Farm contractors spray rice, orchards and hillside fields that a tractor can't enter, or would damage. They need an agricultural spraying quadcopter that two people can unload from a pickup, fill at the field's edge and turn round quickly between flights. It works outdoors among dust, rain and crop chemicals, and is hosed down afterwards. It must follow the ground, see obstacles ahead and above, hold its line by satellite, and know its heading without a compass. The pilot needs a forward view and lights for night work.

Tank and battery are exchanged in the field by gloved hands, without tools. The charging station is built for packs of 48.1 V. Some owners will also fit a granule spreader, which plugs into a six-pole M16 panel socket on the aircraft.

The maker assembles light agricultural aircraft. It has no metal welding, and its assembly line works with hand tools.

| Target | Value |
|---|---|
| Yearly volume | 4,000 |
| Payload | 20 L, 20 kg of liquid |
| Mass with battery, tank empty | 33 kg at most |
| Length and width, propellers turning | 2.4 m each at most |
| Length and width stowed | 1.45 m each at most |
| Height | 620 mm at most |
| Flight time, tank empty | 15 min |
| Spray rate | at least 8 L/min |
| Swath | at least 3.5 m |
| Droplet size | adjustable in flight |
| Protection of electronics | IP67 |
| Landing, tank full | 3 g |
| Standing, tank full | 15° slope, any direction |
| Tank and battery held | against 1 g net upward |

The designer's answer:

**Lift comes first**

At the limits the aircraft takes off at 33 + 20 = 53 kg, or 520 N. I want half as much again for gusts and climbing: 780 N, or about 20 kgf (196 N) from each rotor. That is the load case for everything from blade to frame. The others are a 3 g landing, 1,560 N on the skids, and a 1 g upward pull on tank and battery.

Hover power falls as the propellers grow. Four of 40 inches (1,016 mm) sweep 3.24 m². A 36-inch set would need 11% more power. A 44-inch set would save 9%, but push the stowed frame to about 1.4 m. I take 40 inches, with rotor centres about 1,095 mm apart across and 1,111 mm fore and aft, so that neighbouring tip circles clear by 79 mm. Each blade folds on its own pivot. Folding arms would stow smaller still, but put a hinge in the most heavily bent place.

**Where 20 litres can sit**

Liquid is 40% of the take-off mass. Arms that meet at the centre would put the whole tank on top of them. Instead both pairs are clamped ahead of the aircraft's centre, and the plates leave an opening behind. The tank drops a stem through it that holds about 6 L, mostly below the arms, and the drain is then its lowest point. Moved on top, those 6 L would add some 50 mm of height. The tank's top stands 10 mm higher than 20 L alone would need, which leaves about 1.2 L of air. The price is a long rear arm: 966 mm from the centre line to the motor, against 674 in front. The battery sits behind the tank and balances the nose.

The frame is two laser-cut 6061-T6 plates, 2.5 mm thick and 54 mm apart. Die-cast saddles and sawn posts tie them together. A bent 5052 cradle, 4 mm thick, carries the battery and the rear legs.

**Arms**

The rear arm decides the tube. Beyond its root sleeve the lever is 606 mm: 196 × 606 = 119 N m. A 40 × 1.5 mm tube of 6061-T6 has a section modulus of 1,680 mm³, so it sees 71 MPa against a yield of about 276. It bends about 6 mm over that length; a 30 mm tube would bend 15. The 37 mm bore also takes the power leads, signal lead and spray hose. Bonded 44 mm sleeves lie in the saddles, and caps drop through slots in the upper plate to clamp them. An arm can thus be changed without parting the plates. The outer rear cap holds down 196 × 828 / 96 = 1.7 kN.

**Rotors**

With the aircraft as drawn, 49.2 kg full, each rotor hovers at 121 N. Momentum theory and 70% rotor efficiency give 1.34 kW at the shaft. At an estimated 2,400 rpm that is 5.3 N m. I buy frameless 85 rpm/V outrunners rated 5.5 N m, with an 11 N m peak, and drive the propeller directly; a reducer would add mass and wear. Full thrust needs about 8.6 N m near 3,100 rpm. Two 6002 bearings carry the shaft. With an assumed 400 N of equivalent load (1.6 × 196 N of thrust, and the rest for side forces), (5,600 / 400)³ million turns is about 14,000 hours.

A blade of about 145 g pulls with 3.8 kN at 3,200 rpm. It is moulded in PA6-GF30 and turns on a steel bush between two milled 7075 plates. Its eye, 134 mm² net, sees 28 MPa; bending, notch, creep and fatigue have still to be worked out. Each motor leans 3° about its arm. At hover that gives 6.3 N sideways at 0.77 m, about 5 N m of yaw, nearly as much as the motor's own reaction.

The motor controllers sit on the arms under the propellers, where air passes their die-cast fins and the phase leads stay short.

**Spray**

Pressure nozzles tie droplet size to flow. Spinning discs set it by speed, so I hang a 70 mm acetal disc under each rear motor, about 1.1 m apart in the downwash. Two peristaltic pumps feed them: only the tube is wetted, a stopped pump shuts off, and turns meter the dose. At about 7 ml a turn and 720 rpm the pair gives 10 L/min. One bar needs 0.11 N m of each motor's 0.8; the rest is for squeezing the tube.

The disc motors set a limit. Throwing 4 L/min off a 35 mm radius takes their rated 0.04 N m at about 4,700 rpm. The full 15,000 rpm is there only up to about 1.2 L/min a disc. Fine drops therefore mean a slow dose.

**Exchange by gloved hands**

Straps are easily left undone. I use three bought index plungers with 5 mm pins. Ramped keepers push the pins back as tank and battery go in, and the knobs have a rest position for taking them out. A knob left there holds nothing. The tank's spout enters a socket whose pin opens its check valve; lifted, it shuts itself. The battery plugs down onto its connector, between two guides.

**Sensing**

A small servo rocks the front radar through ±45°. The off-centre antenna needs about 0.015 N m of its 0.1. Bought radars look up and down. Two satellite antennas 514 mm apart give the heading. A nose camera gives the forward view. A 5 W searchlight and four arm lamps serve at night; if a trial finds them weak, the searchlight must grow.

**Making and assembly**

At 4,000 a year moulds and casting dies pay. Most covers are ASA, most loaded plastic parts PA6-GF30, housings round heat or threads A380. Their walls have draft, and critical seats and threads are cut afterwards. The tank is blow-moulded HDPE. Plates and sheet-metal brackets stay laser-cut, so they need no tool of their own. No metal is welded; parts are screwed, bonded or pressed by hand, and the tank's HDPE necks are welded on. Motors, cells, pumps' gear motors, sensors and connectors are bought.

The lower plate is built up first: saddles and posts, antennas, junctions, radars, pumps, cradle and landing gear. The upper plate closes it. Finished arms slide in and are clamped, leads are joined under the central cover and hoses below the frame, and nose, propellers, tank and battery follow. Six screws open that cover again for service.

**Check against the brief**

- **Mass:** met, 29.2 kg against 33, or 14.6 for each of two people.
- **Size:** met. It is 2.13 × 2.11 m turning, about 1.30 m square stowed and 606 mm high over the filler cap, against 2.4 m, 1.45 m and 620 mm.
- **Payload:** the lift is met, and so is the reserve, by calculation. The motors can give 784 N against 483 N, and all four at full thrust would draw about 270 A. I specify pack, connectors and junctions for 300 A for seconds: 1.5 times the weight takes 246 A with the spray running, while 200 A would be good for only some 640 N, or 1.3 times. At 246 A the 16 mm² battery leads warm by about 1.5 °C a second. The tank works out at about 21 L brimful; its volume is to be measured.
- **Flight time:** to be tested. Empty hover takes about 2.9 kW, so 80% of the 962 Wh lasts 16 minutes.
- **Supply:** 48.1 V is met; the continuous current is missed at the motor controllers and unproven in the battery leads. Full hover draws about 130 A, and the running spray gear some 7 A more. The pack is specified for 160 A continuous; one for 120 A would be overloaded until about 4.5 L are sprayed. At 137 A the battery leads give off some 25 W a metre, and their 6.5 mm fill the 7 mm beside the battery's rails, so thicker ones don't fit there. The motors also start near their rated torque, and their controllers just above a rated 31 A. All of this needs a heat test.
- **Spray rate:** 10 L/min by calculation; to be tested, with tube wear.
- **Swath:** to be tested.
- **Droplets:** adjustable, met, but over a narrower range at high flow.
- **IP67:** missed at the hub board; the rest is to be tested. The controllers have a moulded ring squeezed by 23%; the hub board in the open frame relies on varnish, which is no enclosure. Behind each lamp board, a 7 mm hole for the lead and two screw holes would let water in: a rubber bush closes the first round its lead, and neutral silicone beds the bush and both screw heads.
- **Chemicals, hosing:** not shown. Silicone hoses, TPE pump tubes, EPDM seals and polycarbonate lamps need soaking in the crop products, and another material where they swell or craze. IP67 covers no water jet, which needs its own test.
- **Landing:** to be drop-tested. With 390 N on the outer foot at each leg, the 26 × 2 mm hoop sees about 63 MPa, and each cradle screw about 1.5 kN. The nylon brackets are the doubt, and so is the battery connector, which carries the pack's 215 N. Both need a stress sum before the drop; a ledge on the cradle would relieve the connector.
- **Slope:** met at 15°. The front feet reach 219 mm ahead; even with the centre of mass 550 mm up and 40 mm forward, it tips at about 18°.
- **Holding:** met by calculation, with the pins home; missed when a knob is left in its rest position. A tank pin sees about 150 N, or at most some 60 MPa in bending; the battery's sees 72 N. The tank's HDPE keeper is pressed with 150 / (5 × 4) = 7.5 MPa, against a yield of about 25.
- **Exchange without tools, spreader socket:** met: three knobs free tank and battery, and the M16 socket has six poles. The 32 mm under the battery's handle must be tried with gloves, and the handle raised if it's tight.

One cost of the deep tank is its long legs. With the frame 40 mm lower, the drain cap would hang only 18 mm above flat ground. It clears 58 mm, though taller stubble and stones can still reach it; a guard round the cap is still to be designed.

None of this is in the model below yet, and all three hold up its release:

1. Battery leads for 160 A continuous and motor controllers for 40 A: full hover with spray takes 137 A, before any added mass. Thicker leads need another way past the battery, and the controllers a stronger output stage, proved in the heat test. All three changes together may add about 1.1 kg; beyond that the empty flight falls below 15 minutes.
2. A sealed switch on each latch, so that no rotor starts until its pin is home. How the pin works it, and how its lead reaches the hub board, has to be worked out.
3. A gasketed case for the hub board, with a sealed way in for each of its eleven leads.

design.py (build123d, millimetres) builds the pieces and their assembly, and ends with product, the parts list, where each made piece names the folder of its shop programs. Its other words: bodies: what moves as one, the first standing still; joins: how the copies of a body hold; joints: a tree, each at 0 in the pose drawn; stops: copies that meet at the end of a range; followers: pushed along until they touch; cables: drawn only; order: each copy with the way it comes from, and how far; show: about six seconds of the product at work; carries: the load of its use; yearly: how many are made in a year; spec: the ratings, loads, sizes and flows of such a product; drives: what moves each axis; tools: tool points with their payload; balances: it walks, flies, swims or balances. Part 1 of 5:

FILE: design.py
"""Agricultural spraying quadcopter with a 20 litre tank. x forward, y left, z up; the origin lies amid the four motors."""

import functools
import math
from collections import namedtuple

from build123d import *


CUT, KEEP = Mode.SUBTRACT, Mode.INTERSECT
UP, DOWN, FORE, AFT, LEFT, RIGHT = (0, 0, 1), (0, 0, -1), (1, 0, 0), (-1, 0, 0), (0, 1, 0), (0, -1, 0)
SIDES = (1, -1)
BASE = (Align.CENTER, Align.CENTER, Align.MIN)
PITCH = {2: 0.4, 2.5: 0.45, 3: 0.5, 4: 0.7, 5: 0.8, 6: 1, 8: 1.25, 10: 1.5}  # ISO metric coarse
CLEAR = {2: 2.4, 3: 3.4, 4: 4.5, 5: 5.5, 6: 6.6}  # clearance holes
PILOT = {2.2: 1.7, 2.9: 2.3, 3.5: 2.7, 4.2: 3.3}  # pilot holes of tapping screws
WALL = 2.2  # moulded covers


def sin(degrees):
    return math.sin(math.radians(degrees))


def cos(degrees):
    return math.cos(math.radians(degrees))


def tan(degrees):
    return math.tan(math.radians(degrees))


def polar(radius, *angles):
    return [(radius * cos(a), radius * sin(a)) for a in angles]


def pairs(*points):
    """Each point, and its twin across the x axis."""
    return [(p[0], side * p[1], *p[2:]) for p in points for side in SIDES]


def both(*points):
    """A half outline, closed by its mirror image across the x axis."""
    return [*points, *[(p[0], -p[1], *p[2:]) for p in points[::-1] if p[1]]]


def oblong(x0, x1, y0, y1, r=0):
    return [(x1, y0, r), (x1, y1, r), (x0, y1, r), (x0, y0, r)]


# ---- Layout. Arm 1 is front right, 2 front left, 3 rear left, 4 rear right
ARM_Z = 286
Arm = namedtuple("Arm", "cross heading length root sleeve saddles")  # distances along the arm, from where it crosses the centre line
FRONT = Arm(162, 55, 674, 60, 132, (82, 163))
REAR = Arm(240, 145, 966, 120, 240, (138, 234))
ARMS = [(FRONT, -1), (FRONT, 1), (REAR, 1), (REAR, -1)]
MOTOR_LEAN = 3  # about the arm, so that thrust helps to yaw
SPIN = (-1, 1, -1, 1)  # 1: anticlockwise from above
ROTOR_ANGLES = (45, 133, 53, 120)
TUBE_D, TUBE_WALL, TUBE_PAST, SLEEVE_D, BOND_GAP = 40, 1.5, 50, 44, 0.2
LEAD_HOLE_X, LEAD_HOLE_D, HOSE_EXIT_X, HOSE_ENTRY, HOSE_HOLE_D, NOZZLE_LEAD_D = -146, 23, -92, 192, 26, 8

# ---- Arm end: x outward along the arm, z up the motor, from the tube's axis
SPLIT = 0.5  # half of the gap that a clamp draws shut
MOUNT_X, MOUNT_HALF, MOUNT_NECK, MOUNT_TOP, MOUNT_WALL, MOUNT_DRAFT = (-51, 52), 32.3, 68.5, 73, 2, 1.2
MOUNT_FLANGE = both((52.5, 32.8, 4), (38, 32.8, 3), (26, 44, 8), (-26, 44, 8), (-38, 32.8, 3), (-51.5, 32.8, 4))
MOUNT_PAD = 6
CLAMP_SCREWS = pairs((38, 26), (-38, 26))
CLAMP_HALF, CLAMP_FLANGE, CLAMP_BOTTOM = 44, 5, -30
CLAMP_BOX = both((41, 21.5, 3), (28, 21.5, 2), (23, 29.5, 3), (-23, 29.5, 3), (-28, 21.5, 2), (-41, 21.5, 3))
COVER = [(-44, 64, 3), (50, 64, 3), (55, 78, 2), (62, 78, 3), (73, 60, 6), (71, -2, 6), (59, -16, 4), (53, -16, 4), (46, 4, 3), (-42, 4, 5), (-55, 42, 5)]
COVER_PANEL = [(-39, 48, 4), (27, 48, 4), (39, 19, 4), (-27, 19, 4)]
COVER_GROOVE = oblong(-32, 30, 55, 57.5, 1)
COVER_RIM, COVER_KNEE, COVER_FACE, COVER_RECESS, COVER_SCREW_Z, COVER_SCREW_X = 33, 39, 42.5, 2, 32, (-27, 45)
GUARD_ROWS = [(-30, 86, 20), (-21, 92, 35), (-10, 91, 41), (2, 85.5, 42.5), (60, 88, 44.5), (74, 98, 43), (83, 98, 38), (91, 92, 28)]  # z, front, half width
GUARD_BACK, GUARD_CHAMFER = 54, 7
GUARD_NOTCH = [(45, 79), (62.6, 78.8), (74, 60.3, 6), (72, -2.4, 6), (59.4, -16.8), (45, -17.4)]
LENS_Z, LENS_X, LENS_T, LAMP_FLOOR = 28, 79, 2.5, 71
LENS = oblong(-18, 18, LENS_Z - 33, LENS_Z + 33, 12)
LAMP_SCREW_Z, LAMP_LEAD_Z, LENS_POST_D = (LENS_Z - 12, LENS_Z + 12), 8, 6.2  # two screws from behind hold board and lens
LENS_SEAL_T, LENS_SEAL_GAP, LENS_LEDGE = 1.5, 1, 3  # closed-cell foam, free and squeezed, and its width
GUARD_SCREW, LUG_T, LUG_EDGE = (61, 32), 5, 5.5  # two lugs on the mount carry the guard; its screws lie under the side covers
CHEEK_Y, CHEEK_H, CHEEK_DRAFT = (14.3, 16.7), 32, 0.6  # the guard's cheeks straddle the lugs and stand on the mount's end
BOOT, BOOT_SCREW_Z, BOOT_REACH = [(15, 48.5), (13, 72, 3), (-13, 72, 3), (-15, 48.5)], 62, 10
BOARD_T = 1.6

# ---- Motor: the red bell and its magnet ring turn round an 80 x 25 stator
MOTOR_R, MOTOR_SKIRT, MOTOR_EDGE, MOTOR_TOP, MOTOR_ROOF, MOTOR_CROWN_R = 51.5, 76, 122.5, 130, 2, 45
MOTOR_SCREWS, BELL_SCREWS, FAN_BLADES = pairs((20, 38), (-20, 38)), polar(28, 45, 135, 225, 315), 8
VENTS, VENT = 36, [(45.4, -0.8), (49.3, -3.6), (49.3, 1.8), (45.4, 4.2)]
STATOR_D, STATOR_H, STATOR_BORE, STATOR_Z, STATOR_TEETH, WINDING = 80, 25, 44, 86, 24, 3.5
STATOR_TOP = STATOR_Z + STATOR_H
RING_D, RING_BORE, RING_Z, MAGNETS, AIR_GAP = 88, 85, (84, 119.5), 28, 0.4
BEARING = (15, 32, 9)  # 6002-2RS
BEARING_Z = (MOUNT_TOP, STATOR_TOP - BEARING[2])
BASE_D, BASE_RIM, BASE_WEB, BASE_SHOULDER, BASE_BORE, BASE_VENTS, BASE_VENT_D = 96, 7, 3.5, 48, 28, polar(31.5, *range(0, 360, 90)), 13.6
SPIDER_TOP, SPIGOT_H, NECK_D, NOSE_D, ROTOR_VENTS, ROTOR_VENT_D, PRESS = 124.5, 4, 32, 19, polar(28, *range(0, 360, 90)), 20, 0.04
SHAFT_HEAD, HUB_PILOT, SHAFT_END = (17, 3), 10, MOUNT_TOP - 0.2  # the end play keeps the shaft's screw from clamping the bearings
GLUE_GAP = 0.06  # stator and magnet ring sit in retaining compound
BEARING_SEATS = (BEARING[1] - 0.015, BEARING[1] + 0.025)  # the lower bearing is pressed in; the upper comes on the shaft and slides into retaining compound, so that no press loads the balls

# ---- Propeller, 40 x 12.8 inch
PROP_R, PROP_PITCH, PIVOT_R = 508, 325, 39
HUB_Z, HUB_T, HUB_GAP, HUB_END_R, HUB_MID_R, HUB_WAIST, HUB_SCREW_R = 139, 6, 10, 14, 18, 10, 12
HUB_POST = oblong(7, 20, -8, 8, 4)
BLADE_Z = HUB_Z + HUB_T + HUB_GAP / 2
BOLT_HOLE = 6.4  # M6, ISO 273 fine
ROOT_T, BUSH_D, BUSH_L, BUSH_BORE, THRUST_T = 9, 9, 9.5, 6.1, 0.5  # the bush is shorter than the gap, so that the lock nut sets the blade's friction
BLADE_ROOT = [(9, 10, -10, 8.2, 0), (20, 13, -13.5, 8.4, 0), (34, 19, -22, 7.4, 10), (54, 25, -37, 5.8, 19), (78, 30, -53, 5.5, 23)]  # station, leading and trailing edge, thickness, angle
BLADE_SPAN = [(112, 33, -52, 5.3), (150, 35, -50, 5.1), (200, 35, -46, 4.8), (250, 34, -41, 4.4), (300, 32, -36, 4), (350, 29, -32, 3.5), (400, 25, -28, 3), (436, 22, -25, 2.6)]
BLADE_TIP = [(*BLADE_SPAN[-1], 0), (452, 18, -23.5, 2.4, 0.8), (463, 11, -22, 2.2, 3.5), (PROP_R - PIVOT_R - 0.4, 0, -20, 1.8, 7)]  # the last figure lifts the winglet
BLADE_SLOTS = [(10.5, 22, -8.2, -0.5), (12.5, 44, -2.6, 0), (12.5, 46, 4, 0.8), (24, 46, 10.5, 1.6)]  # from, to, y, floor: they core the deep neck from below and leave it ribs
BLADE_EDGE, BLADE_DROOP, BLADE_SWING = 1, 1, (-122, 124)

# ---- Motor controller
ESC_X, ESC_HALF, ESC_RIM, ESC_ROOF, ESC_TOP, ESC_WALL = (-182, -57), 29, 13, 43.5, 46.5, 1.8
ESC_FINS, ESC_FIN_H, ESC_RIB = 20, 7, 7
ESC_SIDE_X, ESC_SIDE_Z = (-71, -168), 25
ESC_CLAMP_SCREWS = pairs((-62, 25.6), (-177, 25.6))
ESC_BOARD_SCREWS = pairs((-66, 19), (-173, 19))
ESC_BOARD, PAD_T, PAD_POCKET = oblong(-178, -61, -24, 24, 4), 1, 0.5
PHASE_Y, PHASE_Z, PHASE_HOLE = (-9, 0, 9), 38.5, 6.5
ESC_ARCH_R, ESC_ARCH_FLANK, ESC_ARCH_BLEND = 24.5, 50, 4  # at each end the seam between case and saddle climbs over the tube
ESC_FLANGE, ESC_FLANGE_T = 1.6, 2  # the case's flange shuts on the lip outside the saddle's groove, which sets the seal's squeeze
ESC_ROOM = oblong(ESC_X[0] + 3.6, ESC_X[1] - 3.6, -25.7, 25.7, 1)  # the saddle's floor
ESC_GROOVE, ESC_SEAL = (2.1, 2), (1.35, 2.6)  # width and height; the seal is moulded to the seam's shape, in 40 Shore A
WASHER_D, WASHER_BACK, WASHER_FACE = 7, (3, 0.5), (2.8, 1)  # sealing washers under the case's screws: bore and thickness of steel and rubber
POWER_LEAD, SIGNAL_LEAD = (-1, 4, 5.5), (5, 0, 4)  # x and y in the lead hole, and diameter
LEAD_COLLAR_D, LEAD_COLLAR_TOP, LEAD_SEAL_L, LEAD_SEAL_GRIP = 26, 26.5, 4.5, 0.7  # a rubber bung shuts the case off from the tube

# ---- Atomiser
STALK_SCREWS, STALK_END, STALK_FLANGE = pairs((35.5, 15.5)), -92, 3
STALK_SCREWS += [(-x, y) for x, y in STALK_SCREWS]
CUP_R, CUP_FLOOR, CUP_END, CUP_SCREWS, CUP_MOTOR_SCREWS = 22, -128, -143, pairs((0, 17.6)), pairs((4.5, 8))
FEED_Z, FEED_D, FEED_DROP_X, FEED_END, ELBOW_X = -136, 6, -11, -147, -38
DISC_D, DISC_Z, DISC_RISE, DISC_T, DISC_VANES = 70, -155, 4, 1.6, 24
SPINNER_D, SPINNER_H, SPINNER_SHAFT, SPINNER_FLAT = 28, 30, 4, 1.5
HOSE_D, HOSE_BORE, BARB_D, BARB_BORE, BARB_L = 11, 8, 8.3, 6, 12

# ---- Frame
FRAME_GAP, PLATE_T = 54, 2.5
FLOOR_Z, CEILING_Z = ARM_Z - FRAME_GAP / 2, ARM_Z + FRAME_GAP / 2  # the plates' inner faces
BELLY_Z, DECK_Z = FLOOR_Z - PLATE_T, CEILING_Z + PLATE_T  # and their outer faces
PLATE_EDGE = [(402, 48, 6), (346, 102, 6), (330, 102, 6), (232, 173, 6), (212, 173, 6), (204, 168, 6), (90, 168, 6), (80, 176, 6), (62, 176, 6), (20, 152, 10),
              (-22, 158, 6), (-46, 158, 6), (-46, 120.5, 2), (-3, 120.5, 2), (-3, 109, 2)]
UPPER_NOTCH, LOWER_NOTCH = [(66, 58, 8), (66, 24, 3), (87, 15, 8)], [(46, 72, 8)]
SADDLE_T, CAP_T, SADDLE_POST, SADDLE_POST_W, CAP_SCREW, CAP_HALF, CAP_EAR = 9, 12, 39, 11.6, 26.5, 31.5, 14
CAP_NIB = (5, 1.7)  # clocks the sleeve
CAP_SLOT = oblong(-32, 32, -7, 7, 2)
POSTS, POST_D = pairs((333, 93)), 9
STAY_AT, STAY_HEADING, STAY, STAY_SCREW = (368, 70), -44, (40, 8), 14
RING_POSTS, RING_POST_W, RING_SCREW_Z, RING_REACH = pairs((169, 162)), 20, 18, 24
CRADLE_T, CRADLE_R, CRADLE_Z = 4, 6, (250, 314, 356)
CRADLE_PATH = both((-6, 118), (-60, 118), (-92, 106), (-228, 106), (-260, 46))  # the sheet's middle
CRADLE_RAMP = (-104, -140)
CRADLE_IN, CRADLE_OUT, CRADLE_BACK = 104, 108, -258
BLOCK_X, BLOCK_Y, BLOCK_UPRIGHT_X, BLOCK_CROSS_Z = (-44, -8), (120, 138), (-35, -17), (ARM_Z - 11, ARM_Z + 11)
DIVIDER_X, DIVIDER_T, DIVIDER_LEG, DIVIDER_Z, DIVIDER_SCREW = -109, 2, 27, (272, 312), (-127, (282, 302))
HATCH = both((112, 32, 6), (140, 66, 6), (186, 66, 6), (234, 34, 6))
HATCH_SCREWS, HATCH_T, HATCH_RIM = pairs((119, 27), (163, 59), (227, 27)), 2, 14
GASKET_T, GASKET_GAP, DRIVER_HOLE = 1, 0.8, 6.5  # flat gaskets free and squeezed; a driver's way through the other plate
TANK_FEET, FOOT = pairs((196, 112), (-14, 144)), (20, 8)  # they straddle the tank's weight at every level
JUNCTION_X, JUNCTION_SIZE, JUNCTION_SCREW_Y = (118, 138), (16, 56, 22), 20
HUB_BOARD, HUB_BOARD_SCREWS, STANDOFF_H = oblong(170, 236, -27, 27, 3), pairs((175, 22), (231, 22)), 12
HUB_PLUGS = {"inlet": (176.5, 0), "spray": (229.5, 8), "control": (229.5, -9), "front": (186, 21.5), "rear": (196, 21.5), "battery": (206, -21.5), "searchlight": (216, -21.5), "tail lamp": (216, 21.5)}
HOSE_DOOR, HOSE_DOOR_D = 181, 30  # along the rear arm
HUB_DOOR, NOSE_DOOR, DECK_SLOT = (192, 37, 16), (358, -32, 10), oblong(383, 397, -21, 21, 6.5)  # lead ways
SMALL_DOOR, CONTROL_LEADS, GROMMET_LIP = 10, (-14, 0, 14), 1.5
PATCH_AT, PATCH, PATCH_LEAD_D = (160, -128), oblong(-18, 18, -11, 11, 4), 6

# ---- Outriggers
POD_STATION, POD_OUT, POD_D, POD_SHOULDER, POD_NECK_D, POD_TOP = 311, 96, 47, 324, 33, 360
BEAM_HALF, BEAM_FOOT, BEAM_TOP, BEAM_UNDER = 7, -34, 321, 279
STRUT = [(88, 150, 5), (102, 150, 5), (100, 186, 12), (58, 198, 20), (18, 227), (8, 213), (52, 184, 10), (86, 176, 4)]
STRUT_FOOT, STRUT_DOOR = (95, 156), 171
RTK_D, RTK_TOP, RADIO_D, RADIO_END, STUD_D = 27, 417, 18, 177, 10

# ---- Landing gear: each hoop lies in a leaning plane; its points are (x, height in that plane)
HOOP_D, HOOP_WALL, HOOP_R, HOOP_LEAN, SKID_Y = 26, 2, 52, 22, 244.16
COLLAR_D, COLLAR_L, COLLAR_GRIP, COLLAR_X = 34, 28, 1, (219, 131, -154, -232)
GROUND = -40  # flat ground in the heights used here, 58 under the drain cap; the finished aircraft is raised to stand at z = 0
SKID_Z = GROUND + COLLAR_D / 2
FRONT_KNEE, REAR_KNEE, SKID_X = (336, 149.14), (-364, 149.14), (268, -293)
FRONT_RAKE, REAR_RAKE, FRONT_LEG, REAR_LEG, FRONT_SEAT, REAR_SEAT = 35, 37, 107, 118, 58, 80
SOCKET_D, SOCKET_COLLAR, SOCKET_FIT, LEG_PIN, BRACKET_WALL = 33, 22, 0.2, (5, 32, 12), 3
FRONT_BRACKET_BOLTS, FRONT_BRACKET_FLANGE = [(168, 108), (204, 113), (252, 104)], 4
REAR_BRACKET_SEAT = 4

# ---- Battery, 13 cells
BATTERY_X, BATTERY_Z, BATTERY_PLAN = -173, (100, 373), oblong(-54, 54, -90, 90, 10)
BATTERY_WALL, BATTERY_PORTS, BATTERY_RAIL = 2.2, pairs((46, 82), (-46, 82)), (4.5, 97)
LID_H, CORNER_SIZE, CORNER_H, CORNER_T = 12, 30, 36, 2.4
GRIP_H, GRIP_SCREWS, PANEL_X = 19, pairs((-8, 74)), -36
FINGER_WELL, FINGER_WELL_DEPTH = oblong(-24, 36, -50, 50, 14), 22  # leaves 32 under the handle's bar and ahead of it
BASE_RIB_T, BASE_RIB_X, BASE_RIB_Y = 1.5, range(-34, 35, 17), range(-75, 76, 15)  # a grid inside the base carries the cells
CELLS, CELL, CELL_PAD_T, CELL_SEAT_T, MANAGER_H = 13, (7.2, 150, 245), 6, 4, 12
GUIDE_BOLTS, GUIDE_T = [(BATTERY_X + dx, z) for dx in (14, -14) for z in (278, 326)], 3
PLUG_HALF, PLUG_DEPTH, PLUG_Z, SOCKET_Z, PLUG_SCREWS, SOCKET_SCREWS = 38, 26, (335, 372), (300, 335), pairs((352, 28)), pairs((312, 24))
CONTACT_X, SOCKET_SEAL, SOCKET_SEAL_W, SOCKET_SEAL_T, SOCKET_GROOVE = BATTERY_X - 70, oblong(-9.6, 9.6, -27, 27, 4), 2.6, 2, 1.4  # the pack's weight squeezes closed-cell foam round the contacts
TAIL, TAIL_DEPTH, TAIL_SCREWS, TAIL_SEAT, TAIL_LAMP = oblong(-42, 42, 282, 350, 7), 48, pairs((290.6, 33.4), (341.4, 33.4)), 3, oblong(-25, 25, 328, 338, 2)

# ---- Latches: index plungers M10x1 in the cradle, which drop in over keepers on tank and battery
LATCH_D, LATCH_PITCH, LATCH_THREAD, LATCH_PIN, LATCH_TRAVEL, LATCH_HEX, LATCH_KNOB, LATCH_NUT = 10, 1, 17, 5, 5, (13, 6), (21, 20), (16, 5)
LATCH_HOLE, LATCH_EAR, LATCH_GAP = 10.2, 13, 1  # the gap lies between the plunger's nose and its keeper
TANK_LATCH, TANK_LATCH_PLAY = (-28, 232), 1  # x and z, each side of the tank's leg
BATTERY_LATCH, BATTERY_LATCH_PLAY = (20, 305), 0.5  # along the cradle's slanted left wall from its back corner, and z
KEEPER_HALF, KEEPER_LEDGE, KEEPER_RAMP, KEEPER_RAMP_ANGLE = 9, 4, 22, 12  # the ramp pushes the pin back as tank or battery goes in
KEEPER_T, KEEPER_SCREWS = 3, [(52, BATTERY_LATCH[1] + dz) for dz in (10, 26)]  # the battery's keeper; (y, z)
KEEPER_PEGS, KEEPER_PEG = [(y, z - 8) for y, z in KEEPER_SCREWS], (3, 2)  # two pegs in blind holes set its height and take the shear

# ---- Tank: corners of its facets, on the left side
TANK_EDGE_R, TANK_BLEND, STUB_BLEND = (7, 10, 7, 7, 7), 3, 2  # edges of body, stem, filler, probe boss and handle
TANK_WALL, TANK_CROWN, TANK_Z = 3, 1.2, 320.5  # the crown gives the blow mould its draft
TANK_FRONT, TANK_BACK, TANK_HALF = 256, -114, 180
TANK_NOSE, TANK_TAIL, TANK_SIDE = (TANK_FRONT, 84), (TANK_BACK, 130), (146, -38)
TANK_SIDE_TOP, TANK_SIDE_FOOT, TANK_SOLE_HALF = (426, 418), 348, 152
TANK_SHOULDER, TANK_CREASE, TANK_CREASE_END = (158, 165, 446), (216, 112, 467), (TANK_BACK, 118, 435)
TANK_PEAK, TANK_BROW, TANK_BACK_TOP = (160, 84, 500), 446, 443
TANK_CHIN, TANK_HEEL = ((TANK_FRONT, 352), (229, TANK_Z)), ((-66, TANK_Z), (TANK_BACK, 366))
LEG_PLAN, LEG_Z, LEG_CHAMFER = [(41, 54), (-14, 97), (-52, 97), (-104, 78)], 46, 14
HANDLE = [(247, 442), (159, 549), (32, 537.5), (-6, 524), (-4, 517), (33, 530, 40), (136, 539.5, 20), (163, 519, 20), (190, 442)]  # post and bar, before their edges are rounded
HANDLE_HALF = (5, 13)
CAP_AT, CAP_LEAN, CAP_D, CAP_H, CAP_FLUTES = (-61, 0, 541), 24, 124, 18, 16
Neck = namedtuple("Neck", "stub stub_h thread pitch height cap cap_h flutes")  # a stub on the tank, the threaded neck welded round it, and its cap
NECK_FLANGE, NECK_LEAD, CAP_RELIEF = 3, 1.2, (0.2, 5)  # the cap's thread ends in a relief
VENT_STEM, VENT_HOLES, VENT_HOLE_D = 3, polar(4.2, 45, 135, 225, 315), 2  # air comes in past an umbrella valve
CAP_SEAL_T, CAP_SEAL_GAP, CAP_TOP = 2.5, 2, 5  # the gasket free and squeezed, and the cap's top over the rim
CAP_POCKET, CAP_SEAL_GRIP = 2.4, 0.2  # the gasket is pressed into a moulded pocket in the roof, this far inside the thread
CAP_SHOULDER, CAP_LEDGE = 0.6, 0.1  # the pocket's mouth over the rim; the relief stops just short of it, so that no turned face meets the gasket
FILLER, DRAIN = Neck(100, 9, 108, 2, 24, CAP_D, CAP_H, CAP_FLUTES), Neck(40, 5, 48, 2, 23, 58, 18, 10)
DRAIN_X, PEDESTAL_FRONT, PEDESTAL_HALF = -48, (34, 8), 59
PROBE_AT, PROBE_Z, PROBE_D, PROBE_CAP_H, PROBE_HOLE = (-40, -87), 468, 54, 10, 24
OUTLET_X, SPOUT_D, SPOUT_END, SPOUT_HOLE, SEAL_Z, SEAL_CORD = 66, 30, 284, 14, 292, 2
VALVE_D, VALVE_H, VALVE_BORE, VALVE_SEAT, VALVE_LIFT, VALVE_SPARE, VALVE_PIN = 20, 22, 11, 3, 6, 3, 5  # a pin in the socket lifts the poppet while the tank sits
WELL_WALL, WELL_TOP, WELL_BARB_Y, WELL_SCREW_Y = 2.4, 306, 7, 26

# ---- Nose
NOSE_ROWS = [(250, 394, 428), (308, 384, 416), (352, 363, 400), (394, 339, 379), (434, 312, 354), (480, 276, 318)]  # x, heights of shoulder and ridge
NOSE_HALF, NOSE_RIDGE, NOSE_CROWN, NOSE_BACK = 88, 56, 4, 259
NOSE_BROW, NOSE_CHIN, NOSE_CHEEK = (471, 59, 326), (433, 67, 257), (432, 86, 312)
NOSE_EDGE = [(NOSE_BACK, 440), (NOSE_BACK, 390), (304, 376), (320, 375), (364, 359), (369, 346), (382, 256), (404, 244), (419, 255.5), (520, 262), (520, 440)]
NOSE_SCREW = (269, 73)  # without a well, which the forward draw can't form
NOSE_PEG_Y, NOSE_PEG_Z = 34, 304
NOSE_PANEL, NOSE_RECESS = [(60, 264, 3), (54, 319, 3), (-54, 319, 3), (-60, 264, 3)], 3  # (y, z)
NOSE_VENT = [(79.5, 264, 1), (82, 264, 1), (80, 310, 1), (77.5, 310, 1)]
CAMERA_Z, CAMERA, CAMERA_EYE = 294, (29, 50, 36.7), 20
CAMERA_BRACKET_T, CAMERA_BRACKET_HALF, CAMERA_FOOT_SCREWS = 2, (32, 44), pairs((384, 22))
BULKHEAD_FEET, BULKHEAD_WALL, BULKHEAD_TOP = pairs((236, 116), (254, 110)), 3, 416
CONTROL_X, CONTROL_HALF, CONTROL_TOP, CONTROL_SCREWS = (266, 374), 31, 344, pairs((271, 26), (369, 26))
CONTROL_BOARD, CONTROL_BOARD_SCREWS, CONTROL_BOARD_Z = oblong(278, 362, -26, 26, 3), pairs((283, 21), (357, 21)), 330
HOOD_X, HOOD_HALF, HOOD_EAVE, HOOD_RIDGE, HOOD_SCREWS = (296, 356), 64, 352, (33, 372), pairs((306.5, 53.5), (345.5, 53.5))
HOOD_WINDOW = oblong(312, 341, 324, 342, 3)
SKY_RADAR, SKY_RADAR_X = (46, 54, 12), 322
GROUND_RADAR, GROUND_RADAR_X, SEARCHLIGHT_X, SEARCHLIGHT_D = (48, 60, 20), 328, 274, 40
RADAR_AT, RADAR_D, RADAR_L, RADAR_CAP_T, RADAR_SCREW_R, RADAR_SCREWS = (422, 0, 209), 88, 150, 5, 40.2, 6
RADAR_BOSSES, RADAR_SWEEP = pairs((394, 43)), 45
SERVO_D, SERVO_H, SERVO_EAR, ANTENNA, ANTENNA_CARRIER_T = 36, 22, 23, (10, 48, 96), 1.5

# ---- Pumps and spray hub
PUMP_X, PUMP_Y, SHELF_Z, RACK_X, RACK_T, RACK_HALF, RACK_BOLTS = 134, 35, 146, 174.5, 2.5, 68, pairs((156, 24), (156, 58))
SHELF_END, RACK_LIP = 104, 148
GEARMOTOR_D, GEARMOTOR_H, GEARMOTOR_BOSS, GEARMOTOR_SCREWS, PUMP_SHAFT, PUMP_FLAT = 42, 74, 25, polar(16, 45, 135, 225, 315), 8, 3
TRACK_R, PUMP_WALL, PUMP_BACK, PUMP_DEPTH, PUMP_TUBE, ROLLER_D, ROLLER_H, ROLLER_R = 32, 2.6, -38, 33, (12, 8), 21, 17, 18.3  # the greased rollers squeeze the shut tube by a fifth
ROLLER_BORE = 4.1
PUMP_MID, SPIDER_T, SPIDER_R, PUMP_SCREWS = -20, 2.8, 27.5, [*pairs((26.5, 26.5)), (-32.5, 0)]
PORT_Y = TRACK_R - PUMP_TUBE[0] / 2
HUB_CASE, HUB_CASE_FRONT, HUB_COVER_FRONT = oblong(-66, 66, 140, 236, 7), 206, 240
HUB_CASE_SCREWS, HUB_COVER_SCREWS = pairs((166, 47), (218, 47)), pairs((145, 61), (188, 61.8), (231, 61))  # (z, y)
SPRAY_BOARD, SPRAY_BOARD_X, SPRAY_BOARD_SCREWS = oblong(-55, 55, 160, 230, 3), 184.5, pairs((178, 50), (206, 50))
PUMP_LEAD, AUX_SOCKET_X, AUX_SOCKET_D, AUX_SOCKET_END = (192, 35), 192, 16, 104


# ======== Sketches and features that many pieces use

def path(points, radius=0, close=False):
    """Straights through the points, with an arc at each corner; radius is one figure, or one for each point."""
    points, count = [Vector(p) for p in points], len(points)
    radii, corners = radius if isinstance(radius, list) else [radius] * count, []
    for k, p in enumerate(points):
        if not radii[k] or not close and k in (0, count - 1):
            corners.append((p, None, p))
            continue
        a, b = (p - points[k - 1]).normalized(), (points[(k + 1) % count] - p).normalized()
        half = a.get_angle(b) / 2
        corners.append((p - a * radii[k] * tan(half), p + (b - a).normalized() * radii[k] * (1 / cos(half) - 1), p + b * radii[k] * tan(half)))
    edges = []
    for k, (start, mid, end) in enumerate(corners):
        if mid is not None:
            edges.append(Edge.make_three_point_arc(start, mid, end))
        if (close or k < count - 1) and (corners[(k + 1) % count][0] - end).length > 1e-6:
            edges.append(Edge.make_line(end, corners[(k + 1) % count][0]))
    return Wire(edges)


def outline(points, z=0, grow=0, on=Plane.XY):
    """A sketch from corners (x, y, radius), z above the plane, each side moved outward by grow."""
    if sum(p[0] * q[1] - q[0] * p[1] for p, q in zip(points, [*points[1:], points[0]])) < 0:
        points = points[::-1]
    flat, corners, radii = [Vector(p[0], p[1], z) for p in points], [], []
    for k, p in enumerate(flat):
        a, b = (p - flat[k - 1]).normalized(), (flat[(k + 1) % len(flat)] - p).normalized()
        corners.append(on.from_local_coords(p + (a + b).cross(Vector(UP)) * grow / (1 + a.dot(b))))
        radii.append(max(points[k][2] + math.copysign(1, a.cross(b).Z) * grow, 0.5) if points[k][2:] and points[k][2] else 0)
    return Face(path(corners, radii, close=True))


def drafted(points, z0, z1, draft=1, grow=0, on=Plane.XY):
    """The two sketches of a wall that narrows by its draft from z0 to z1."""
    return [outline(points, z0, grow, on), outline(points, z1, grow - abs(z1 - z0) * tan(draft), on)]


def across(points, half, grow=0):
    """The two sketches of a side profile (x, z) that runs across y."""
    return drafted(points, -half, half, 0, grow, Plane.XZ)


def section(points):
    """A half section (r, z) to revolve about z."""
    return outline(points, on=Plane.XZ)


def pegs(spots, d, z0, z1, draft=0.5, on=Plane.XY):
    """Round bosses or core pins, d across at z0."""
    def one(x, y):
        foot = Plane(on.from_local_coords((x, y, z0)), x_dir=on.x_dir, z_dir=on.z_dir * math.copysign(1, z1 - z0))
        return Solid.make_cone(d / 2, d / 2 - abs(z1 - z0) * tan(draft), abs(z1 - z0), foot) if draft else Solid.make_cylinder(d / 2, abs(z1 - z0), foot)
    return [one(*spot[:2]) for spot in spots]


def corner_block(x, y, r, about=(0, 0), reach=12):
    """The plan of a boss round a screw that runs on outward, and so fills the corner of its room."""
    spans = [sorted((v - math.copysign(r, v - mid), v + math.copysign(reach, v - mid))) for v, mid in zip((x, y), about)]
    return oblong(*spans[0], *spans[1], r - 0.2)


CENTRE = [(0, 0)]
SIDEWAYS = Plane((0, 0, 0), x_dir=FORE, z_dir=RIGHT)  # (x, z) sketches; heights count toward -y


def pilots(spots, size, z0, z1, on=Plane.XY):
    """Cored holes for tapping screws."""
    return pegs(spots, PILOT[size] + 0.1, z0, z1, 0.55, on)


def rod(d, z0, z1, at=(0, 0), on=Plane.XY):
    return pegs([at], d, z0, z1, 0, on)


Drill = namedtuple("Drill", "at along d depth tap tap_depth", defaults=(None, None))


def tapped(at, along, size, depth, blind=False):
    """A tapped hole; a blind one is drilled three pitches past its thread."""
    return Drill(tuple(at), tuple(along), round(size - PITCH[size], 1), round(depth + (3 if blind else 4) * PITCH[size], 1), size, depth if blind else round(depth + 2.3 * PITCH[size], 1))


def bores(holes):
    """What the drills and taps of a hole list take away."""
    cuts = []
    for h in holes:
        r, major = h.d / 2, (h.tap or 0) / 2
        steps = [(major, -1), (major, h.tap_depth), (r, h.tap_depth)] if h.tap else [(r, -1)]
        tool = Solid.revolve(section([(0, -1), *steps, (r, h.depth), (0, h.depth + r / tan(59))]), 360, Axis.Z)
        cuts.append(Plane(h.at, z_dir=h.along) * tool)
    return cuts


def facet(a, b, c, inside):
    """The plane through three points, as (point, outward normal)."""
    a = Vector(a)
    normal = (Vector(b) - a).cross(Vector(c) - a).normalized()
    return a, normal * -math.copysign(1, normal.dot(Vector(inside) - a))


def twins(planes):
    return [(Vector(p.X, s * p.Y, p.Z), Vector(n.X, s * n.Y, n.Z)) for p, n in planes for s in SIDES if s > 0 or abs(n.Y) > 1e-9]


def faceted(planes, inset=0, solid=None):
    """What lies behind all the planes, each moved in by inset."""
    solid = solid or Solid.make_box(3000, 3000, 3000, Plane((-1500, -1500, -1500)))
    for point, normal in planes:
        solid = solid.split(Plane(Vector(point) - Vector(normal).normalized() * inset, z_dir=normal), Keep.BOTTOM)
    return solid


def softened(solid, radius):
    """The solid grown by a radius, which rounds every edge."""
    return solid.offset_3d([], radius, kind=Kind.ARC)


def flipped(part):
    """The piece for the other side."""
    with BuildPart() as other:
        add(part.mirror(Plane.XZ))
    return other.part


def pipe(points, d, bore, radius):
    way = path(points, radius)
    with BuildPart() as tube:
        with BuildSketch(Plane(points[0], z_dir=Vector(points[1]) - Vector(points[0]))):
            Circle(d / 2)
            Circle(bore / 2, mode=CUT)
        sweep(path=way)
    return tube.part


# ======== Arms

def arm_frame(arm, side=1):
    return Pos(arm.cross, 0, ARM_Z) * Rot(0, 0, side * arm.heading)


HEADS = [arm_frame(arm, side) * Pos(arm.length, 0, 0) * Rot(spin * MOTOR_LEAN, 0, 0) for (arm, side), spin in zip(ARMS, SPIN)]


def spot(frame, *point):
    return (frame * Pos(*point)).position


def way(frame, direction):
    return spot(frame, *direction) - frame.position


def tube_holes(arm):
    holes = [Drill((LEAD_HOLE_X, 0, TUBE_D / 2), DOWN, LEAD_HOLE_D, 8)]
    if arm is REAR:
        holes += [Drill((x, 0, -TUBE_D / 2), UP, d, 9) for x, d in ((HOSE_ENTRY - arm.length, HOSE_HOLE_D), (HOSE_EXIT_X, HOSE_HOLE_D), (0, NOZZLE_LEAD_D))]
    return holes


def sleeve_holes(arm):
    holes = [Drill((0, SLEEVE_D / 2, s - arm.root), RIGHT, CAP_NIB[0], 3) for s in arm.saddles]
    return holes + [Drill((0, -SLEEVE_D / 2, HOSE_ENTRY - arm.root), LEFT, HOSE_HOLE_D, 9)] * (arm is REAR)


def arm_tube(arm):
    with BuildPart() as tube:
        with BuildSketch(Plane.YZ.offset(arm.root - arm.length)):
            Circle(TUBE_D / 2)
            Circle(TUBE_D / 2 - TUBE_WALL, mode=CUT)
        extrude(amount=arm.length - arm.root + TUBE_PAST)
        add(bores(tube_holes(arm)), mode=CUT)
    return tube.part


def root_sleeve(arm):
    with BuildPart() as sleeve:
        Cylinder(SLEEVE_D / 2, arm.sleeve, align=BASE)
        chamfer(sleeve.edges().filter_by(GeomType.CIRCLE), 0.5)
        Hole((TUBE_D + BOND_GAP) / 2)
        add(bores(sleeve_holes(arm)), mode=CUT)
    return sleeve.part


def make_front_tube():
    return arm_tube(FRONT)


def make_rear_tube():
    return arm_tube(REAR)


def make_front_sleeve():
    return root_sleeve(FRONT)


def make_rear_sleeve():
    return root_sleeve(REAR)


def along_arm(d, x0=-250, x1=100):
    return rod(d, x0, x1, on=Plane.YZ)


def mount_inset(z):
    return (MOUNT_NECK - z) * tan(MOUNT_DRAFT)


def lug_face(x, z):
    """How far out a lug meets its cheek; the face has the draft of both."""
    return CHEEK_Y[0] + (z - GUARD_SCREW[1]) * tan(MOUNT_DRAFT) + (LAMP_BACK - x) * tan(CHEEK_DRAFT)


LAMP_BACK, LENS_SEAT = LAMP_FLOOR - WALL, LENS_X - LENS_SEAL_GAP
MOUNT_PLAN = oblong(*MOUNT_X, -MOUNT_HALF, MOUNT_HALF, 4)
MOUNT_HOLES = [
    *[tapped((x, y, SPLIT), UP, 4, 12) for x, y in CLAMP_SCREWS],
    *[Drill((x, y, MOUNT_TOP), DOWN, CLEAR[4], 7) for x, y in MOTOR_SCREWS],
    *[tapped((x, s * (MOUNT_HALF - mount_inset(COVER_SCREW_Z)), COVER_SCREW_Z), (0, -s, 0), 3, MOUNT_PAD + 0.5) for x in COVER_SCREW_X for s in SIDES],
    *[tapped((GUARD_SCREW[0], s * lug_face(*GUARD_SCREW), GUARD_SCREW[1]), (0, -s, 0), 3, LUG_T) for s in SIDES],
    tapped((MOUNT_X[0] + mount_inset(BOOT_SCREW_Z), 0, BOOT_SCREW_Z), FORE, 3, MOUNT_PAD),
    *[Drill((MOUNT_X[0] + mount_inset(PHASE_Z), y, PHASE_Z), FORE, PHASE_HOLE, MOUNT_PAD + 2) for y in PHASE_Y]]


@functools.cache
def mount_casting():
    floor = SPLIT + 3
    with BuildPart() as room:
        loft(drafted(MOUNT_PLAN, MOUNT_TOP, floor, MOUNT_DRAFT, -mount_inset(MOUNT_TOP) - MOUNT_WALL))
        add(along_arm(TUBE_D + 5), mode=CUT)
        add(pegs(CLAMP_SCREWS, 9.5, floor - 1, SPLIT + 12, 2), mode=CUT)
        pad = MOUNT_HALF - mount_inset(COVER_SCREW_Z) - MOUNT_PAD - (COVER_SCREW_Z - floor) * tan(MOUNT_DRAFT)
        for x in COVER_SCREW_X:
            for s in SIDES:
                loft(drafted(oblong(x - 4, x + (4.5 if x < 0 else 12), *sorted((s * pad, s * 40)), 1.5), floor, COVER_SCREW_Z + 5, MOUNT_DRAFT), mode=CUT)
        loft(drafted(oblong(-60, MOUNT_X[0] + mount_inset(floor) + MOUNT_PAD - 1, -4.6, 4.6, 1.5), floor, BOOT_SCREW_Z + 5, MOUNT_DRAFT), mode=CUT)
    with BuildPart() as mount:
        loft(drafted(MOUNT_PLAN, MOUNT_NECK, SPLIT, MOUNT_DRAFT))
        loft(drafted(MOUNT_FLANGE, MOUNT_NECK, MOUNT_TOP, 2))
        root, tip = MOUNT_X[1] - 2 * MOUNT_WALL, GUARD_SCREW[0] + LUG_EDGE
        inner = lug_face(*GUARD_SCREW) - LUG_T - mount_inset(GUARD_SCREW[1])
        lug = [(root, inner, 0), (tip, inner, 2), (tip, lug_face(tip, MOUNT_NECK), 2), (root, lug_face(root, MOUNT_NECK), 0)]
        for s in SIDES:
            loft(drafted([(x, s * y, r) for x, y, r in lug], MOUNT_NECK, GUARD_SCREW[1] - LUG_EDGE, MOUNT_DRAFT))
        add(room.part, mode=CUT)
        add(along_arm(TUBE_D), mode=CUT)
    return mount.part


def drilled(blank, holes):
    with BuildPart() as piece:
        add(blank)
        add(bores(holes), mode=CUT)
    return piece.part


def make_motor_mount():
    return drilled(mount_casting(), MOUNT_HOLES)


CLAMP_HOLES = [*[Drill((x, y, -SPLIT), DOWN, CLEAR[4], CLAMP_FLANGE + 1) for x, y in CLAMP_SCREWS],
               *[tapped((x, y, CLAMP_BOTTOM), UP, 3, 6.5, blind=True) for x, y in STALK_SCREWS],
               Drill((0, 0, -TUBE_D / 2 - 2.5), UP, NOZZLE_LEAD_D, 4)]


@functools.cache
def clamp_casting():
    under = -SPLIT - CLAMP_FLANGE
    with BuildPart() as room:
        loft(drafted(CLAMP_BOX, CLAMP_BOTTOM, under, 2, -MOUNT_WALL - 0.5))
        add(along_arm(TUBE_D + 5), mode=CUT)
        for x, y in STALK_SCREWS:
            loft(drafted(corner_block(x, y, 3.5), CLAMP_BOTTOM, under, -2), mode=CUT)
    with BuildPart() as clamp:
        add(along_arm(TUBE_D + 5, 2 - CLAMP_HALF, CLAMP_HALF - 2))
        split(bisect_by=Plane.XY.offset(under), keep=Keep.BOTTOM)
        loft(drafted(oblong(2 - CLAMP_HALF, CLAMP_HALF - 2, -40, 40), under, CLAMP_BOTTOM, 2), mode=KEEP)
        loft(drafted(oblong(-CLAMP_HALF, CLAMP_HALF, -31, 31, 4), -SPLIT, under, 2))
        loft(drafted(CLAMP_BOX, under, CLAMP_BOTTOM, 1.2))
        add(room.part, mode=CUT)
        add(along_arm(TUBE_D), mode=CUT)
    return clamp.part


def make_mount_clamp():
    return drilled(clamp_casting(), CLAMP_HOLES)


def cover_seat(x):
    """Where a side cover's screw head bears."""
    return COVER_FACE - COVER_RECESS * (x < 0)

@functools.cache
def make_right_side_cover():
    screws = [(x, COVER_SCREW_Z) for x in COVER_SCREW_X]
    foot, t = MOUNT_HALF - mount_inset(COVER_SCREW_Z) + 0.04, 1.8
    with BuildPart() as cover:
        loft([outline(COVER, y, g, SIDEWAYS) for y, g in ((COVER_RIM, 0), (COVER_KNEE, -0.15), (COVER_FACE, -3))], ruled=True)
        loft([outline(COVER, y, g, SIDEWAYS) for y, g in ((COVER_RIM, -t), (COVER_KNEE - 0.6, -t - 0.15), (COVER_FACE - t, -3.8))], ruled=True, mode=CUT)
        loft(drafted(COVER_PANEL, COVER_FACE - t, COVER_FACE - COVER_RECESS - t, 35, 0.9, SIDEWAYS))
        add(pegs(screws, 7.5, COVER_FACE - t, foot, 1, SIDEWAYS))
        loft(drafted(COVER_PANEL, COVER_FACE, COVER_FACE - COVER_RECESS, 35, 0, SIDEWAYS), mode=CUT)
        loft(drafted(COVER_GROOVE, COVER_FACE, COVER_FACE - 0.6, 10, 0, SIDEWAYS), mode=CUT)
        add(pegs(screws, CLEAR[3], foot, COVER_FACE, -0.6, SIDEWAYS), mode=CUT)
    return cover.part


def make_left_side_cover():
    return flipped(make_right_side_cover())


@functools.cache
def guard_body(wall=0):
    """The guard's outer form, or with a wall the room inside it."""
    rows = []
    for k, (z, front, half) in enumerate(GUARD_ROWS):
        a, b = GUARD_ROWS[max(k - 1, 0)], GUARD_ROWS[min(k + 1, len(GUARD_ROWS) - 1)]
        front, half = (v - wall * math.hypot(1, (b[i] - a[i]) / (b[0] - a[0])) for i, v in ((1, front), (2, half)))
        knee = half - (front - GUARD_CHAMFER - GUARD_BACK) * tan(1.2)
        rows.append(outline(both((GUARD_BACK, half), (front - GUARD_CHAMFER, knee, 4), (front, knee - GUARD_CHAMFER, 4)), z))
    with BuildPart() as body:
        loft(rows, ruled=True)
        low, high = GUARD_ROWS[0][0] + 0.1 + wall, GUARD_ROWS[-1][0] - 0.1 - wall
        loft(drafted(oblong(-60, 60, low, high), GUARD_BACK - 1, 110, 1.2, on=Plane.YZ), mode=KEEP)
    return body.part


def lamp_dish(grow):
    return [outline(LENS, x - grow * (x < LENS_X + 8), g + grow, Plane.YZ) for x, g in ((LENS_SEAT, 0.5), (LENS_X + 2, 0.6), (LENS_X + 7, 7.5), (LENS_X + 21, 11))]


LAMP_SCREWS = [(0, z) for z in LAMP_SCREW_Z]
CHEEK_SEAT = CHEEK_Y[1] - (LAMP_BACK - GUARD_SCREW[0] - 3) * tan(CHEEK_DRAFT)  # where the screw's head bears
GUARD_HOLES = [Drill((GUARD_SCREW[0], s * CHEEK_SEAT, GUARD_SCREW[1]), (0, -s, 0), CLEAR[3], 4) for s in SIDES]


@functools.cache
def guard_moulding():
    low, high = (GUARD_SCREW[1] - s * CHEEK_H / 2 for s in SIDES)
    cheek = [(lug_face(LAMP_BACK, low) + 0.04, low), (CHEEK_Y[1], low), (CHEEK_Y[1], high), (lug_face(LAMP_BACK, high) + 0.04, high)]
    with BuildPart() as cheeks:
        for s in SIDES:
            loft(drafted([(s * y, z) for y, z in cheek], LAMP_BACK, MOUNT_X[1] - 2, CHEEK_DRAFT, on=Plane.YZ))
        split(bisect_by=Plane((MOUNT_X[1] + 0.04, 0, MOUNT_NECK), z_dir=(cos(MOUNT_DRAFT), 0, -sin(MOUNT_DRAFT))))
    with BuildPart() as room:
        add(guard_body(WALL))
        loft(lamp_dish(WALL), ruled=True, mode=CUT)
        loft(drafted(LENS, LENS_SEAT, LAMP_BACK, 2, WALL - LENS_LEDGE, Plane.YZ), mode=CUT)
    with BuildPart() as guard:
        add(guard_body())
        add(room.part, mode=CUT)
        loft(lamp_dish(0), ruled=True, mode=CUT)
        loft(drafted(LENS, LENS_SEAT, LAMP_FLOOR, 2, -LENS_LEDGE, Plane.YZ), mode=CUT)
        for s in SIDES:
            loft(drafted(GUARD_NOTCH, s * 26, s * 60, 0, on=SIDEWAYS), mode=CUT)
        add(cheeks.part)
        add(pegs(LAMP_SCREWS, 3.2, LAMP_BACK, LAMP_FLOOR, 0, Plane.YZ) + rod(7, LAMP_BACK, LAMP_FLOOR, (0, LAMP_LEAD_Z), Plane.YZ), mode=CUT)
    return guard.part


def make_lamp_guard():
    return drilled(guard_moulding(), GUARD_HOLES)


def make_lamp_lens():
    with BuildPart() as lens:
        loft([outline(LENS, x, g, Plane.YZ) for x, g in ((LENS_X, 0), (LENS_X + 1.5, -0.05), (LENS_X + LENS_T, -1.5))], ruled=True)
        add(pegs(LAMP_SCREWS, LENS_POST_D, LAMP_FLOOR + BOARD_T, LENS_X, -1, Plane.YZ))
        add(pilots(LAMP_SCREWS, 2.9, LAMP_FLOOR + BOARD_T, LENS_X + 0.5, Plane.YZ), mode=CUT)
    return lens.part


def frame_seal(plan, wide, t, grow=0):
    with BuildPart() as seal:
        extrude(outline(plan, grow=grow), t)
        extrude(outline(plan, grow=grow - wide), t, mode=CUT)
    return seal.part


def make_lens_seal():
    return frame_seal(LENS, LENS_LEDGE, LENS_SEAL_T)


LAMP_BOARD = oblong(-14, 14, LENS_Z - 28, LENS_Z + 28, 9)


def bare_board(plan, screws):
    with BuildPart() as board:
        extrude(outline(plan), BOARD_T)
        add(pegs(screws, 3.2, 0, BOARD_T, 0), mode=CUT)
    return board.part


def make_lamp_board():
    return bare_board(LAMP_BOARD, LAMP_SCREWS)


def make_lead_cover():
    back, seat_x = MOUNT_X[0] - 0.55, MOUNT_X[0] - BOOT_REACH
    with BuildPart() as cover:
        loft([outline(BOOT, back, on=Plane.YZ), outline([(0.85 * y, min(z, BOOT_SCREW_Z + 5), *r) for y, z, *r in BOOT], seat_x, -0.2, Plane.YZ)])
        loft([outline(BOOT, back, -1.6, Plane.YZ), outline([(0.85 * y, min(z, BOOT_SCREW_Z + 5), *r) for y, z, *r in BOOT], seat_x + 1.6, -1.8, Plane.YZ)], mode=CUT)
        add(pegs([(0, BOOT_SCREW_Z)], 6, MOUNT_X[0] + mount_inset(BOOT_SCREW_Z) - 0.06, seat_x + 1, -0.6, Plane.YZ))
        add(pegs([(0, BOOT_SCREW_Z)], CLEAR[3], MOUNT_X[0] + 1, seat_x, -0.5, Plane.YZ), mode=CUT)
    return cover.part


# ======== Motors

@functools.cache
def make_motor_bell():
    roof, rise, wall = MOTOR_TOP - MOTOR_ROOF, MOTOR_EDGE - MOTOR_SKIRT, 1.5
    with BuildPart() as bell:
        revolve(section([(NECK_D / 2 + 0.1, roof), (NECK_D / 2 + 0.25, MOTOR_TOP), (MOTOR_CROWN_R, MOTOR_TOP), (MOTOR_R - rise * tan(0.7), MOTOR_EDGE), (MOTOR_R, MOTOR_SKIRT), (MOTOR_R - wall, MOTOR_SKIRT),
                         (MOTOR_R - wall - rise * tan(1.1), MOTOR_EDGE - 0.8), (MOTOR_CROWN_R - 1.2, roof)]))
        fan = Solid.make_loft([f.outer_wire() for f in drafted(oblong(20, 42, -1, 1), roof, SPIDER_TOP + 0.3, 4)])
        add([Rot(0, 0, (k + 0.5) * 360 / FAN_BLADES) * fan for k in range(FAN_BLADES)] + pegs(BELL_SCREWS, 9, roof, SPIDER_TOP, 3))
        vent = Solid.make_loft([f.outer_wire() for f in drafted([(*p, 0.8) for p in VENT], MOTOR_TOP + 0.5, MOTOR_EDGE - 2.5, 2)])
        add([Rot(0, 0, k * 360 / VENTS) * vent for k in range(VENTS)] + pegs(BELL_SCREWS, CLEAR[3], SPIDER_TOP, MOTOR_TOP, -2), mode=CUT)
    return bell.part


BASE_HOLES = [tapped((x, y, MOUNT_TOP), UP, 4, BASE_RIM) for x, y in MOTOR_SCREWS]
STATOR_SEAT = STATOR_BORE - GLUE_GAP


def base_form(stock=0):
    """The motor's foot and bearing tube; the casting has stock on the seats."""
    web, rim, wide, c = MOUNT_TOP + BASE_WEB, MOUNT_TOP + BASE_RIM, BEARING[2], 0.5
    low, high, seat_r, (lower, upper) = MOUNT_TOP + wide, STATOR_TOP - wide, STATOR_SEAT / 2, (d / 2 for d in BEARING_SEATS)
    if stock:
        tube = [(seat_r + stock + 0.5, STATOR_Z + stock), (seat_r + stock, STATOR_TOP), (upper - stock, STATOR_TOP), (upper - stock - 0.2, high + stock), (BASE_BORE / 2 - stock, high + stock),
                (BASE_BORE / 2 - stock - 0.5, low - stock), (lower - stock - 0.2, low - stock), (lower - stock, MOUNT_TOP)]
    else:
        tube = [(seat_r, STATOR_Z), (seat_r, STATOR_TOP - c), (seat_r - c, STATOR_TOP), (upper + c, STATOR_TOP), (upper, STATOR_TOP - c), (upper, high), (BASE_BORE / 2, high),
                (BASE_BORE / 2, low), (lower, low), (lower, MOUNT_TOP + c), (lower + c, MOUNT_TOP)]
    with BuildPart() as base:
        revolve(section([(BASE_D / 2, MOUNT_TOP), (BASE_D / 2 - 0.3, rim), (BASE_D / 2 - 9.2, rim), (BASE_D / 2 - 9.5, web), (BASE_SHOULDER / 2 + 0.4, web), (BASE_SHOULDER / 2, STATOR_Z + stock), *tube]))
        add(pegs(BASE_VENTS, BASE_VENT_D, web, MOUNT_TOP, 2), mode=CUT)
    return base.part


def make_motor_base():
    return drilled(base_form(), BASE_HOLES)


HUB_SCREWS = polar(HUB_SCREW_R, 0, 180, 90, 270)
ROTOR_HOLES = [*[tapped((x, y, HUB_Z), DOWN, 4, 10, blind=True) for x, y in HUB_SCREWS], *[tapped((x, y, SPIDER_TOP), DOWN, 3, SPIDER_TOP - RING_Z[1]) for x, y in BELL_SCREWS]]


def rotor_form(stock=0):
    """The web that carries magnet ring, bell and propeller; the casting has stock on the seats."""
    spigot, under, c, bore, head = (RING_BORE - GLUE_GAP) / 2, RING_Z[1], 0.5, (BEARING[0] - PRESS) / 2, HUB_Z - SHAFT_HEAD[1]
    low = under - SPIGOT_H
    if stock:
        inside = [(bore - stock - 0.5, STATOR_TOP), (bore - stock, HUB_Z)]
        outside = [(RING_D / 2 - 0.2, under - stock), (spigot + stock + 0.1, under - stock), (spigot + stock, low)]
    else:
        inside = [(bore, STATOR_TOP), (bore, head - 0.3), (bore + 0.3, head), (SHAFT_HEAD[0] / 2 + 0.1, head), (SHAFT_HEAD[0] / 2 + 0.1, HUB_Z)]
        outside = [(RING_D / 2 - 0.2, under), (spigot, under), (spigot, low + c), (spigot - c, low)]
    with BuildPart() as rotor:
        revolve(section([*inside, (NECK_D / 2 - 0.3, HUB_Z), (NECK_D / 2, SPIDER_TOP), (RING_D / 2 - 1.5, SPIDER_TOP), (RING_D / 2, SPIDER_TOP - 1.5), *outside,
                         (STATOR_D / 2, low), (STATOR_D / 2 - 0.3, under), (NOSE_D / 2 + 3, under), (NOSE_D / 2, STATOR_TOP)]))
        add(pegs(ROTOR_VENTS, ROTOR_VENT_D, SPIDER_TOP, under, 2), mode=CUT)
    return rotor.part


def make_motor_rotor():
    return drilled(rotor_form(), ROTOR_HOLES)


SHAFT_HOLES = [tapped((0, 0, SHAFT_END), UP, 6, 13, blind=True)]
SHAFT_PILOT = (HUB_PILOT - 0.12, HUB_Z + 3)


def make_motor_shaft():
    journal, pilot, head, c = BEARING[0] / 2, SHAFT_PILOT[0] / 2, HUB_Z - SHAFT_HEAD[1], 0.5
    with BuildPart() as shaft:
        revolve(section([(0, SHAFT_END), (journal - c, SHAFT_END), (journal, SHAFT_END + c), (journal, head), (SHAFT_HEAD[0] / 2, head), (SHAFT_HEAD[0] / 2, HUB_Z), (pilot, HUB_Z),
                         (pilot, SHAFT_PILOT[1] - c), (pilot - c, SHAFT_PILOT[1]), (0, SHAFT_PILOT[1])]))
        add(bores(SHAFT_HOLES), mode=CUT)
    return shaft.part


def make_stator():
    with BuildPart() as stator:
        add(rod(STATOR_D, STATOR_Z, STATOR_Z + STATOR_H))
        with Locations((0, 0, STATOR_Z + STATOR_H / 2)):
            with PolarLocations(32.5, STATOR_TEETH):
                Box(11, 6, STATOR_H + 2 * WINDING)
            with PolarLocations(STATOR_D / 2, STATOR_TEETH, 180 / STATOR_TEETH):
                Box(3, 2, STATOR_H, mode=CUT)
        Hole(STATOR_BORE / 2)
    return stator.part


def make_magnet_ring():
    inner = STATOR_D / 2 + AIR_GAP
    with BuildPart() as ring:
        add(rod(RING_D, *RING_Z))
        Hole(RING_BORE / 2)
        with Locations((0, 0, STATOR_Z + STATOR_H / 2)), PolarLocations(inner + 1.25, MAGNETS):
            Box(2.5, 7.5, STATOR_H)
    return ring.part


# ======== Propellers

HUB_PLAN_R = 8  # blends the lobes into the waist


def make_hub_plate():
    with BuildPart() as plate:
        with BuildSketch() as plan:
            Circle(HUB_MID_R)
            Rectangle(2 * PIVOT_R, 2 * HUB_WAIST)
            with GridLocations(2 * PIVOT_R, 0, 2, 1):
                Circle(HUB_END_R)
            fillet([v for v in plan.vertices() if abs(abs(v.Y) - HUB_WAIST) < 0.01], HUB_PLAN_R)
        extrude(amount=HUB_T)
        for s in SIDES:
            extrude(outline([(s * x, y, r) for x, y, r in HUB_POST], HUB_T), HUB_GAP / 2)
        Hole(HUB_PILOT / 2)
        with Locations(*HUB_SCREWS):
            Hole(CLEAR[4] / 2)
        with GridLocations(2 * PIVOT_R, 0, 2, 1):
            Hole(BOLT_HOLE / 2)
    return plate.part


def aerofoil(x, lead, trail, thick, angle, lift=0):
    """A blade section: round at the nose, fullest at a third of the chord, with a ridged land at the trailing edge."""
    chord, stations = lead - trail, (0, 0.012, 0.05, 0.15, 0.32, 0.55, 0.8, 1)
    land, sag = max(BLADE_EDGE, thick - chord / 6), max(x - BLADE_ROOT[-1][0], 0) * tan(BLADE_DROOP)
    def point(f, side, behind=0):
        half, y = (thick - land * 0.4) * 2.6 * math.sqrt(f) * (1 - f) / 2 + land * f ** 0.7 / 2, lead - f * chord
        return Vector(x, y - behind, lift - sag + y * tan(angle) + (side * half + (chord - 20) * 0.09 * f * (1 - f)) / cos(angle))
    skins = [Edge.make_spline([point(f, side) for f in stations], parameters=[f ** 0.65 for f in stations]) for side in SIDES]
    return Face(Wire([*skins, *[Edge.make_line(point(1, side), point(1, 0, 0.15)) for side in SIDES]]))


def blade_angle(x):
    return math.degrees(math.atan(PROP_PITCH / (2 * math.pi * (x + PIVOT_R))))


@functools.cache
def make_anticlockwise_blade():
    with BuildPart() as blade:
        loft([aerofoil(*row) for row in BLADE_ROOT])
        loft([aerofoil(*BLADE_ROOT[-1]), *[aerofoil(*row, blade_angle(row[0])) for row in BLADE_SPAN]])
        loft([aerofoil(*row[:4], blade_angle(BLADE_SPAN[-1][0]), row[4]) for row in BLADE_TIP])
        revolve(section([(0, -ROOT_T / 2), (HUB_END_R - 0.08, -ROOT_T / 2), (HUB_END_R, 0), (HUB_END_R - 0.08, ROOT_T / 2), (0, ROOT_T / 2)]))
        for s in SIDES:
            revolve(section([(7.6, s * ROOT_T / 2), (7.8, s * 1.8), (10.8, s * 1.8), (11, s * ROOT_T / 2)]), mode=CUT)
        for x0, x1, y, floor in BLADE_SLOTS:
            loft(drafted(oblong(x0, x1, y - 1, y + 1, 0.9), floor, -8, -1.5), mode=CUT)
        Hole((BUSH_D + 0.25) / 2)
    return blade.part


def make_clockwise_blade():
    return flipped(make_anticlockwise_blade())


# ======== Motor controllers

THERMAL_PAD = oblong(ESC_BOARD_SCREWS[2][0] + 8, ESC_BOARD_SCREWS[0][0] - 8, -23, 23, 3)
ESC_PLAN = oblong(*ESC_X, -ESC_HALF, ESC_HALF, 4)
ESC_HOLES = [*[Drill((x, s * ESC_HALF, ESC_SIDE_Z), (0, -s, 0), CLEAR[3], 4) for x in ESC_SIDE_X for s in SIDES],
             *[tapped((x, y, ESC_ROOF - PAD_T), UP, 3, 6.5, blind=True) for x, y in ESC_BOARD_SCREWS],
             *[Drill((ESC_X[1], y, PHASE_Z), AFT, PHASE_HOLE, 4) for y in PHASE_Y]]
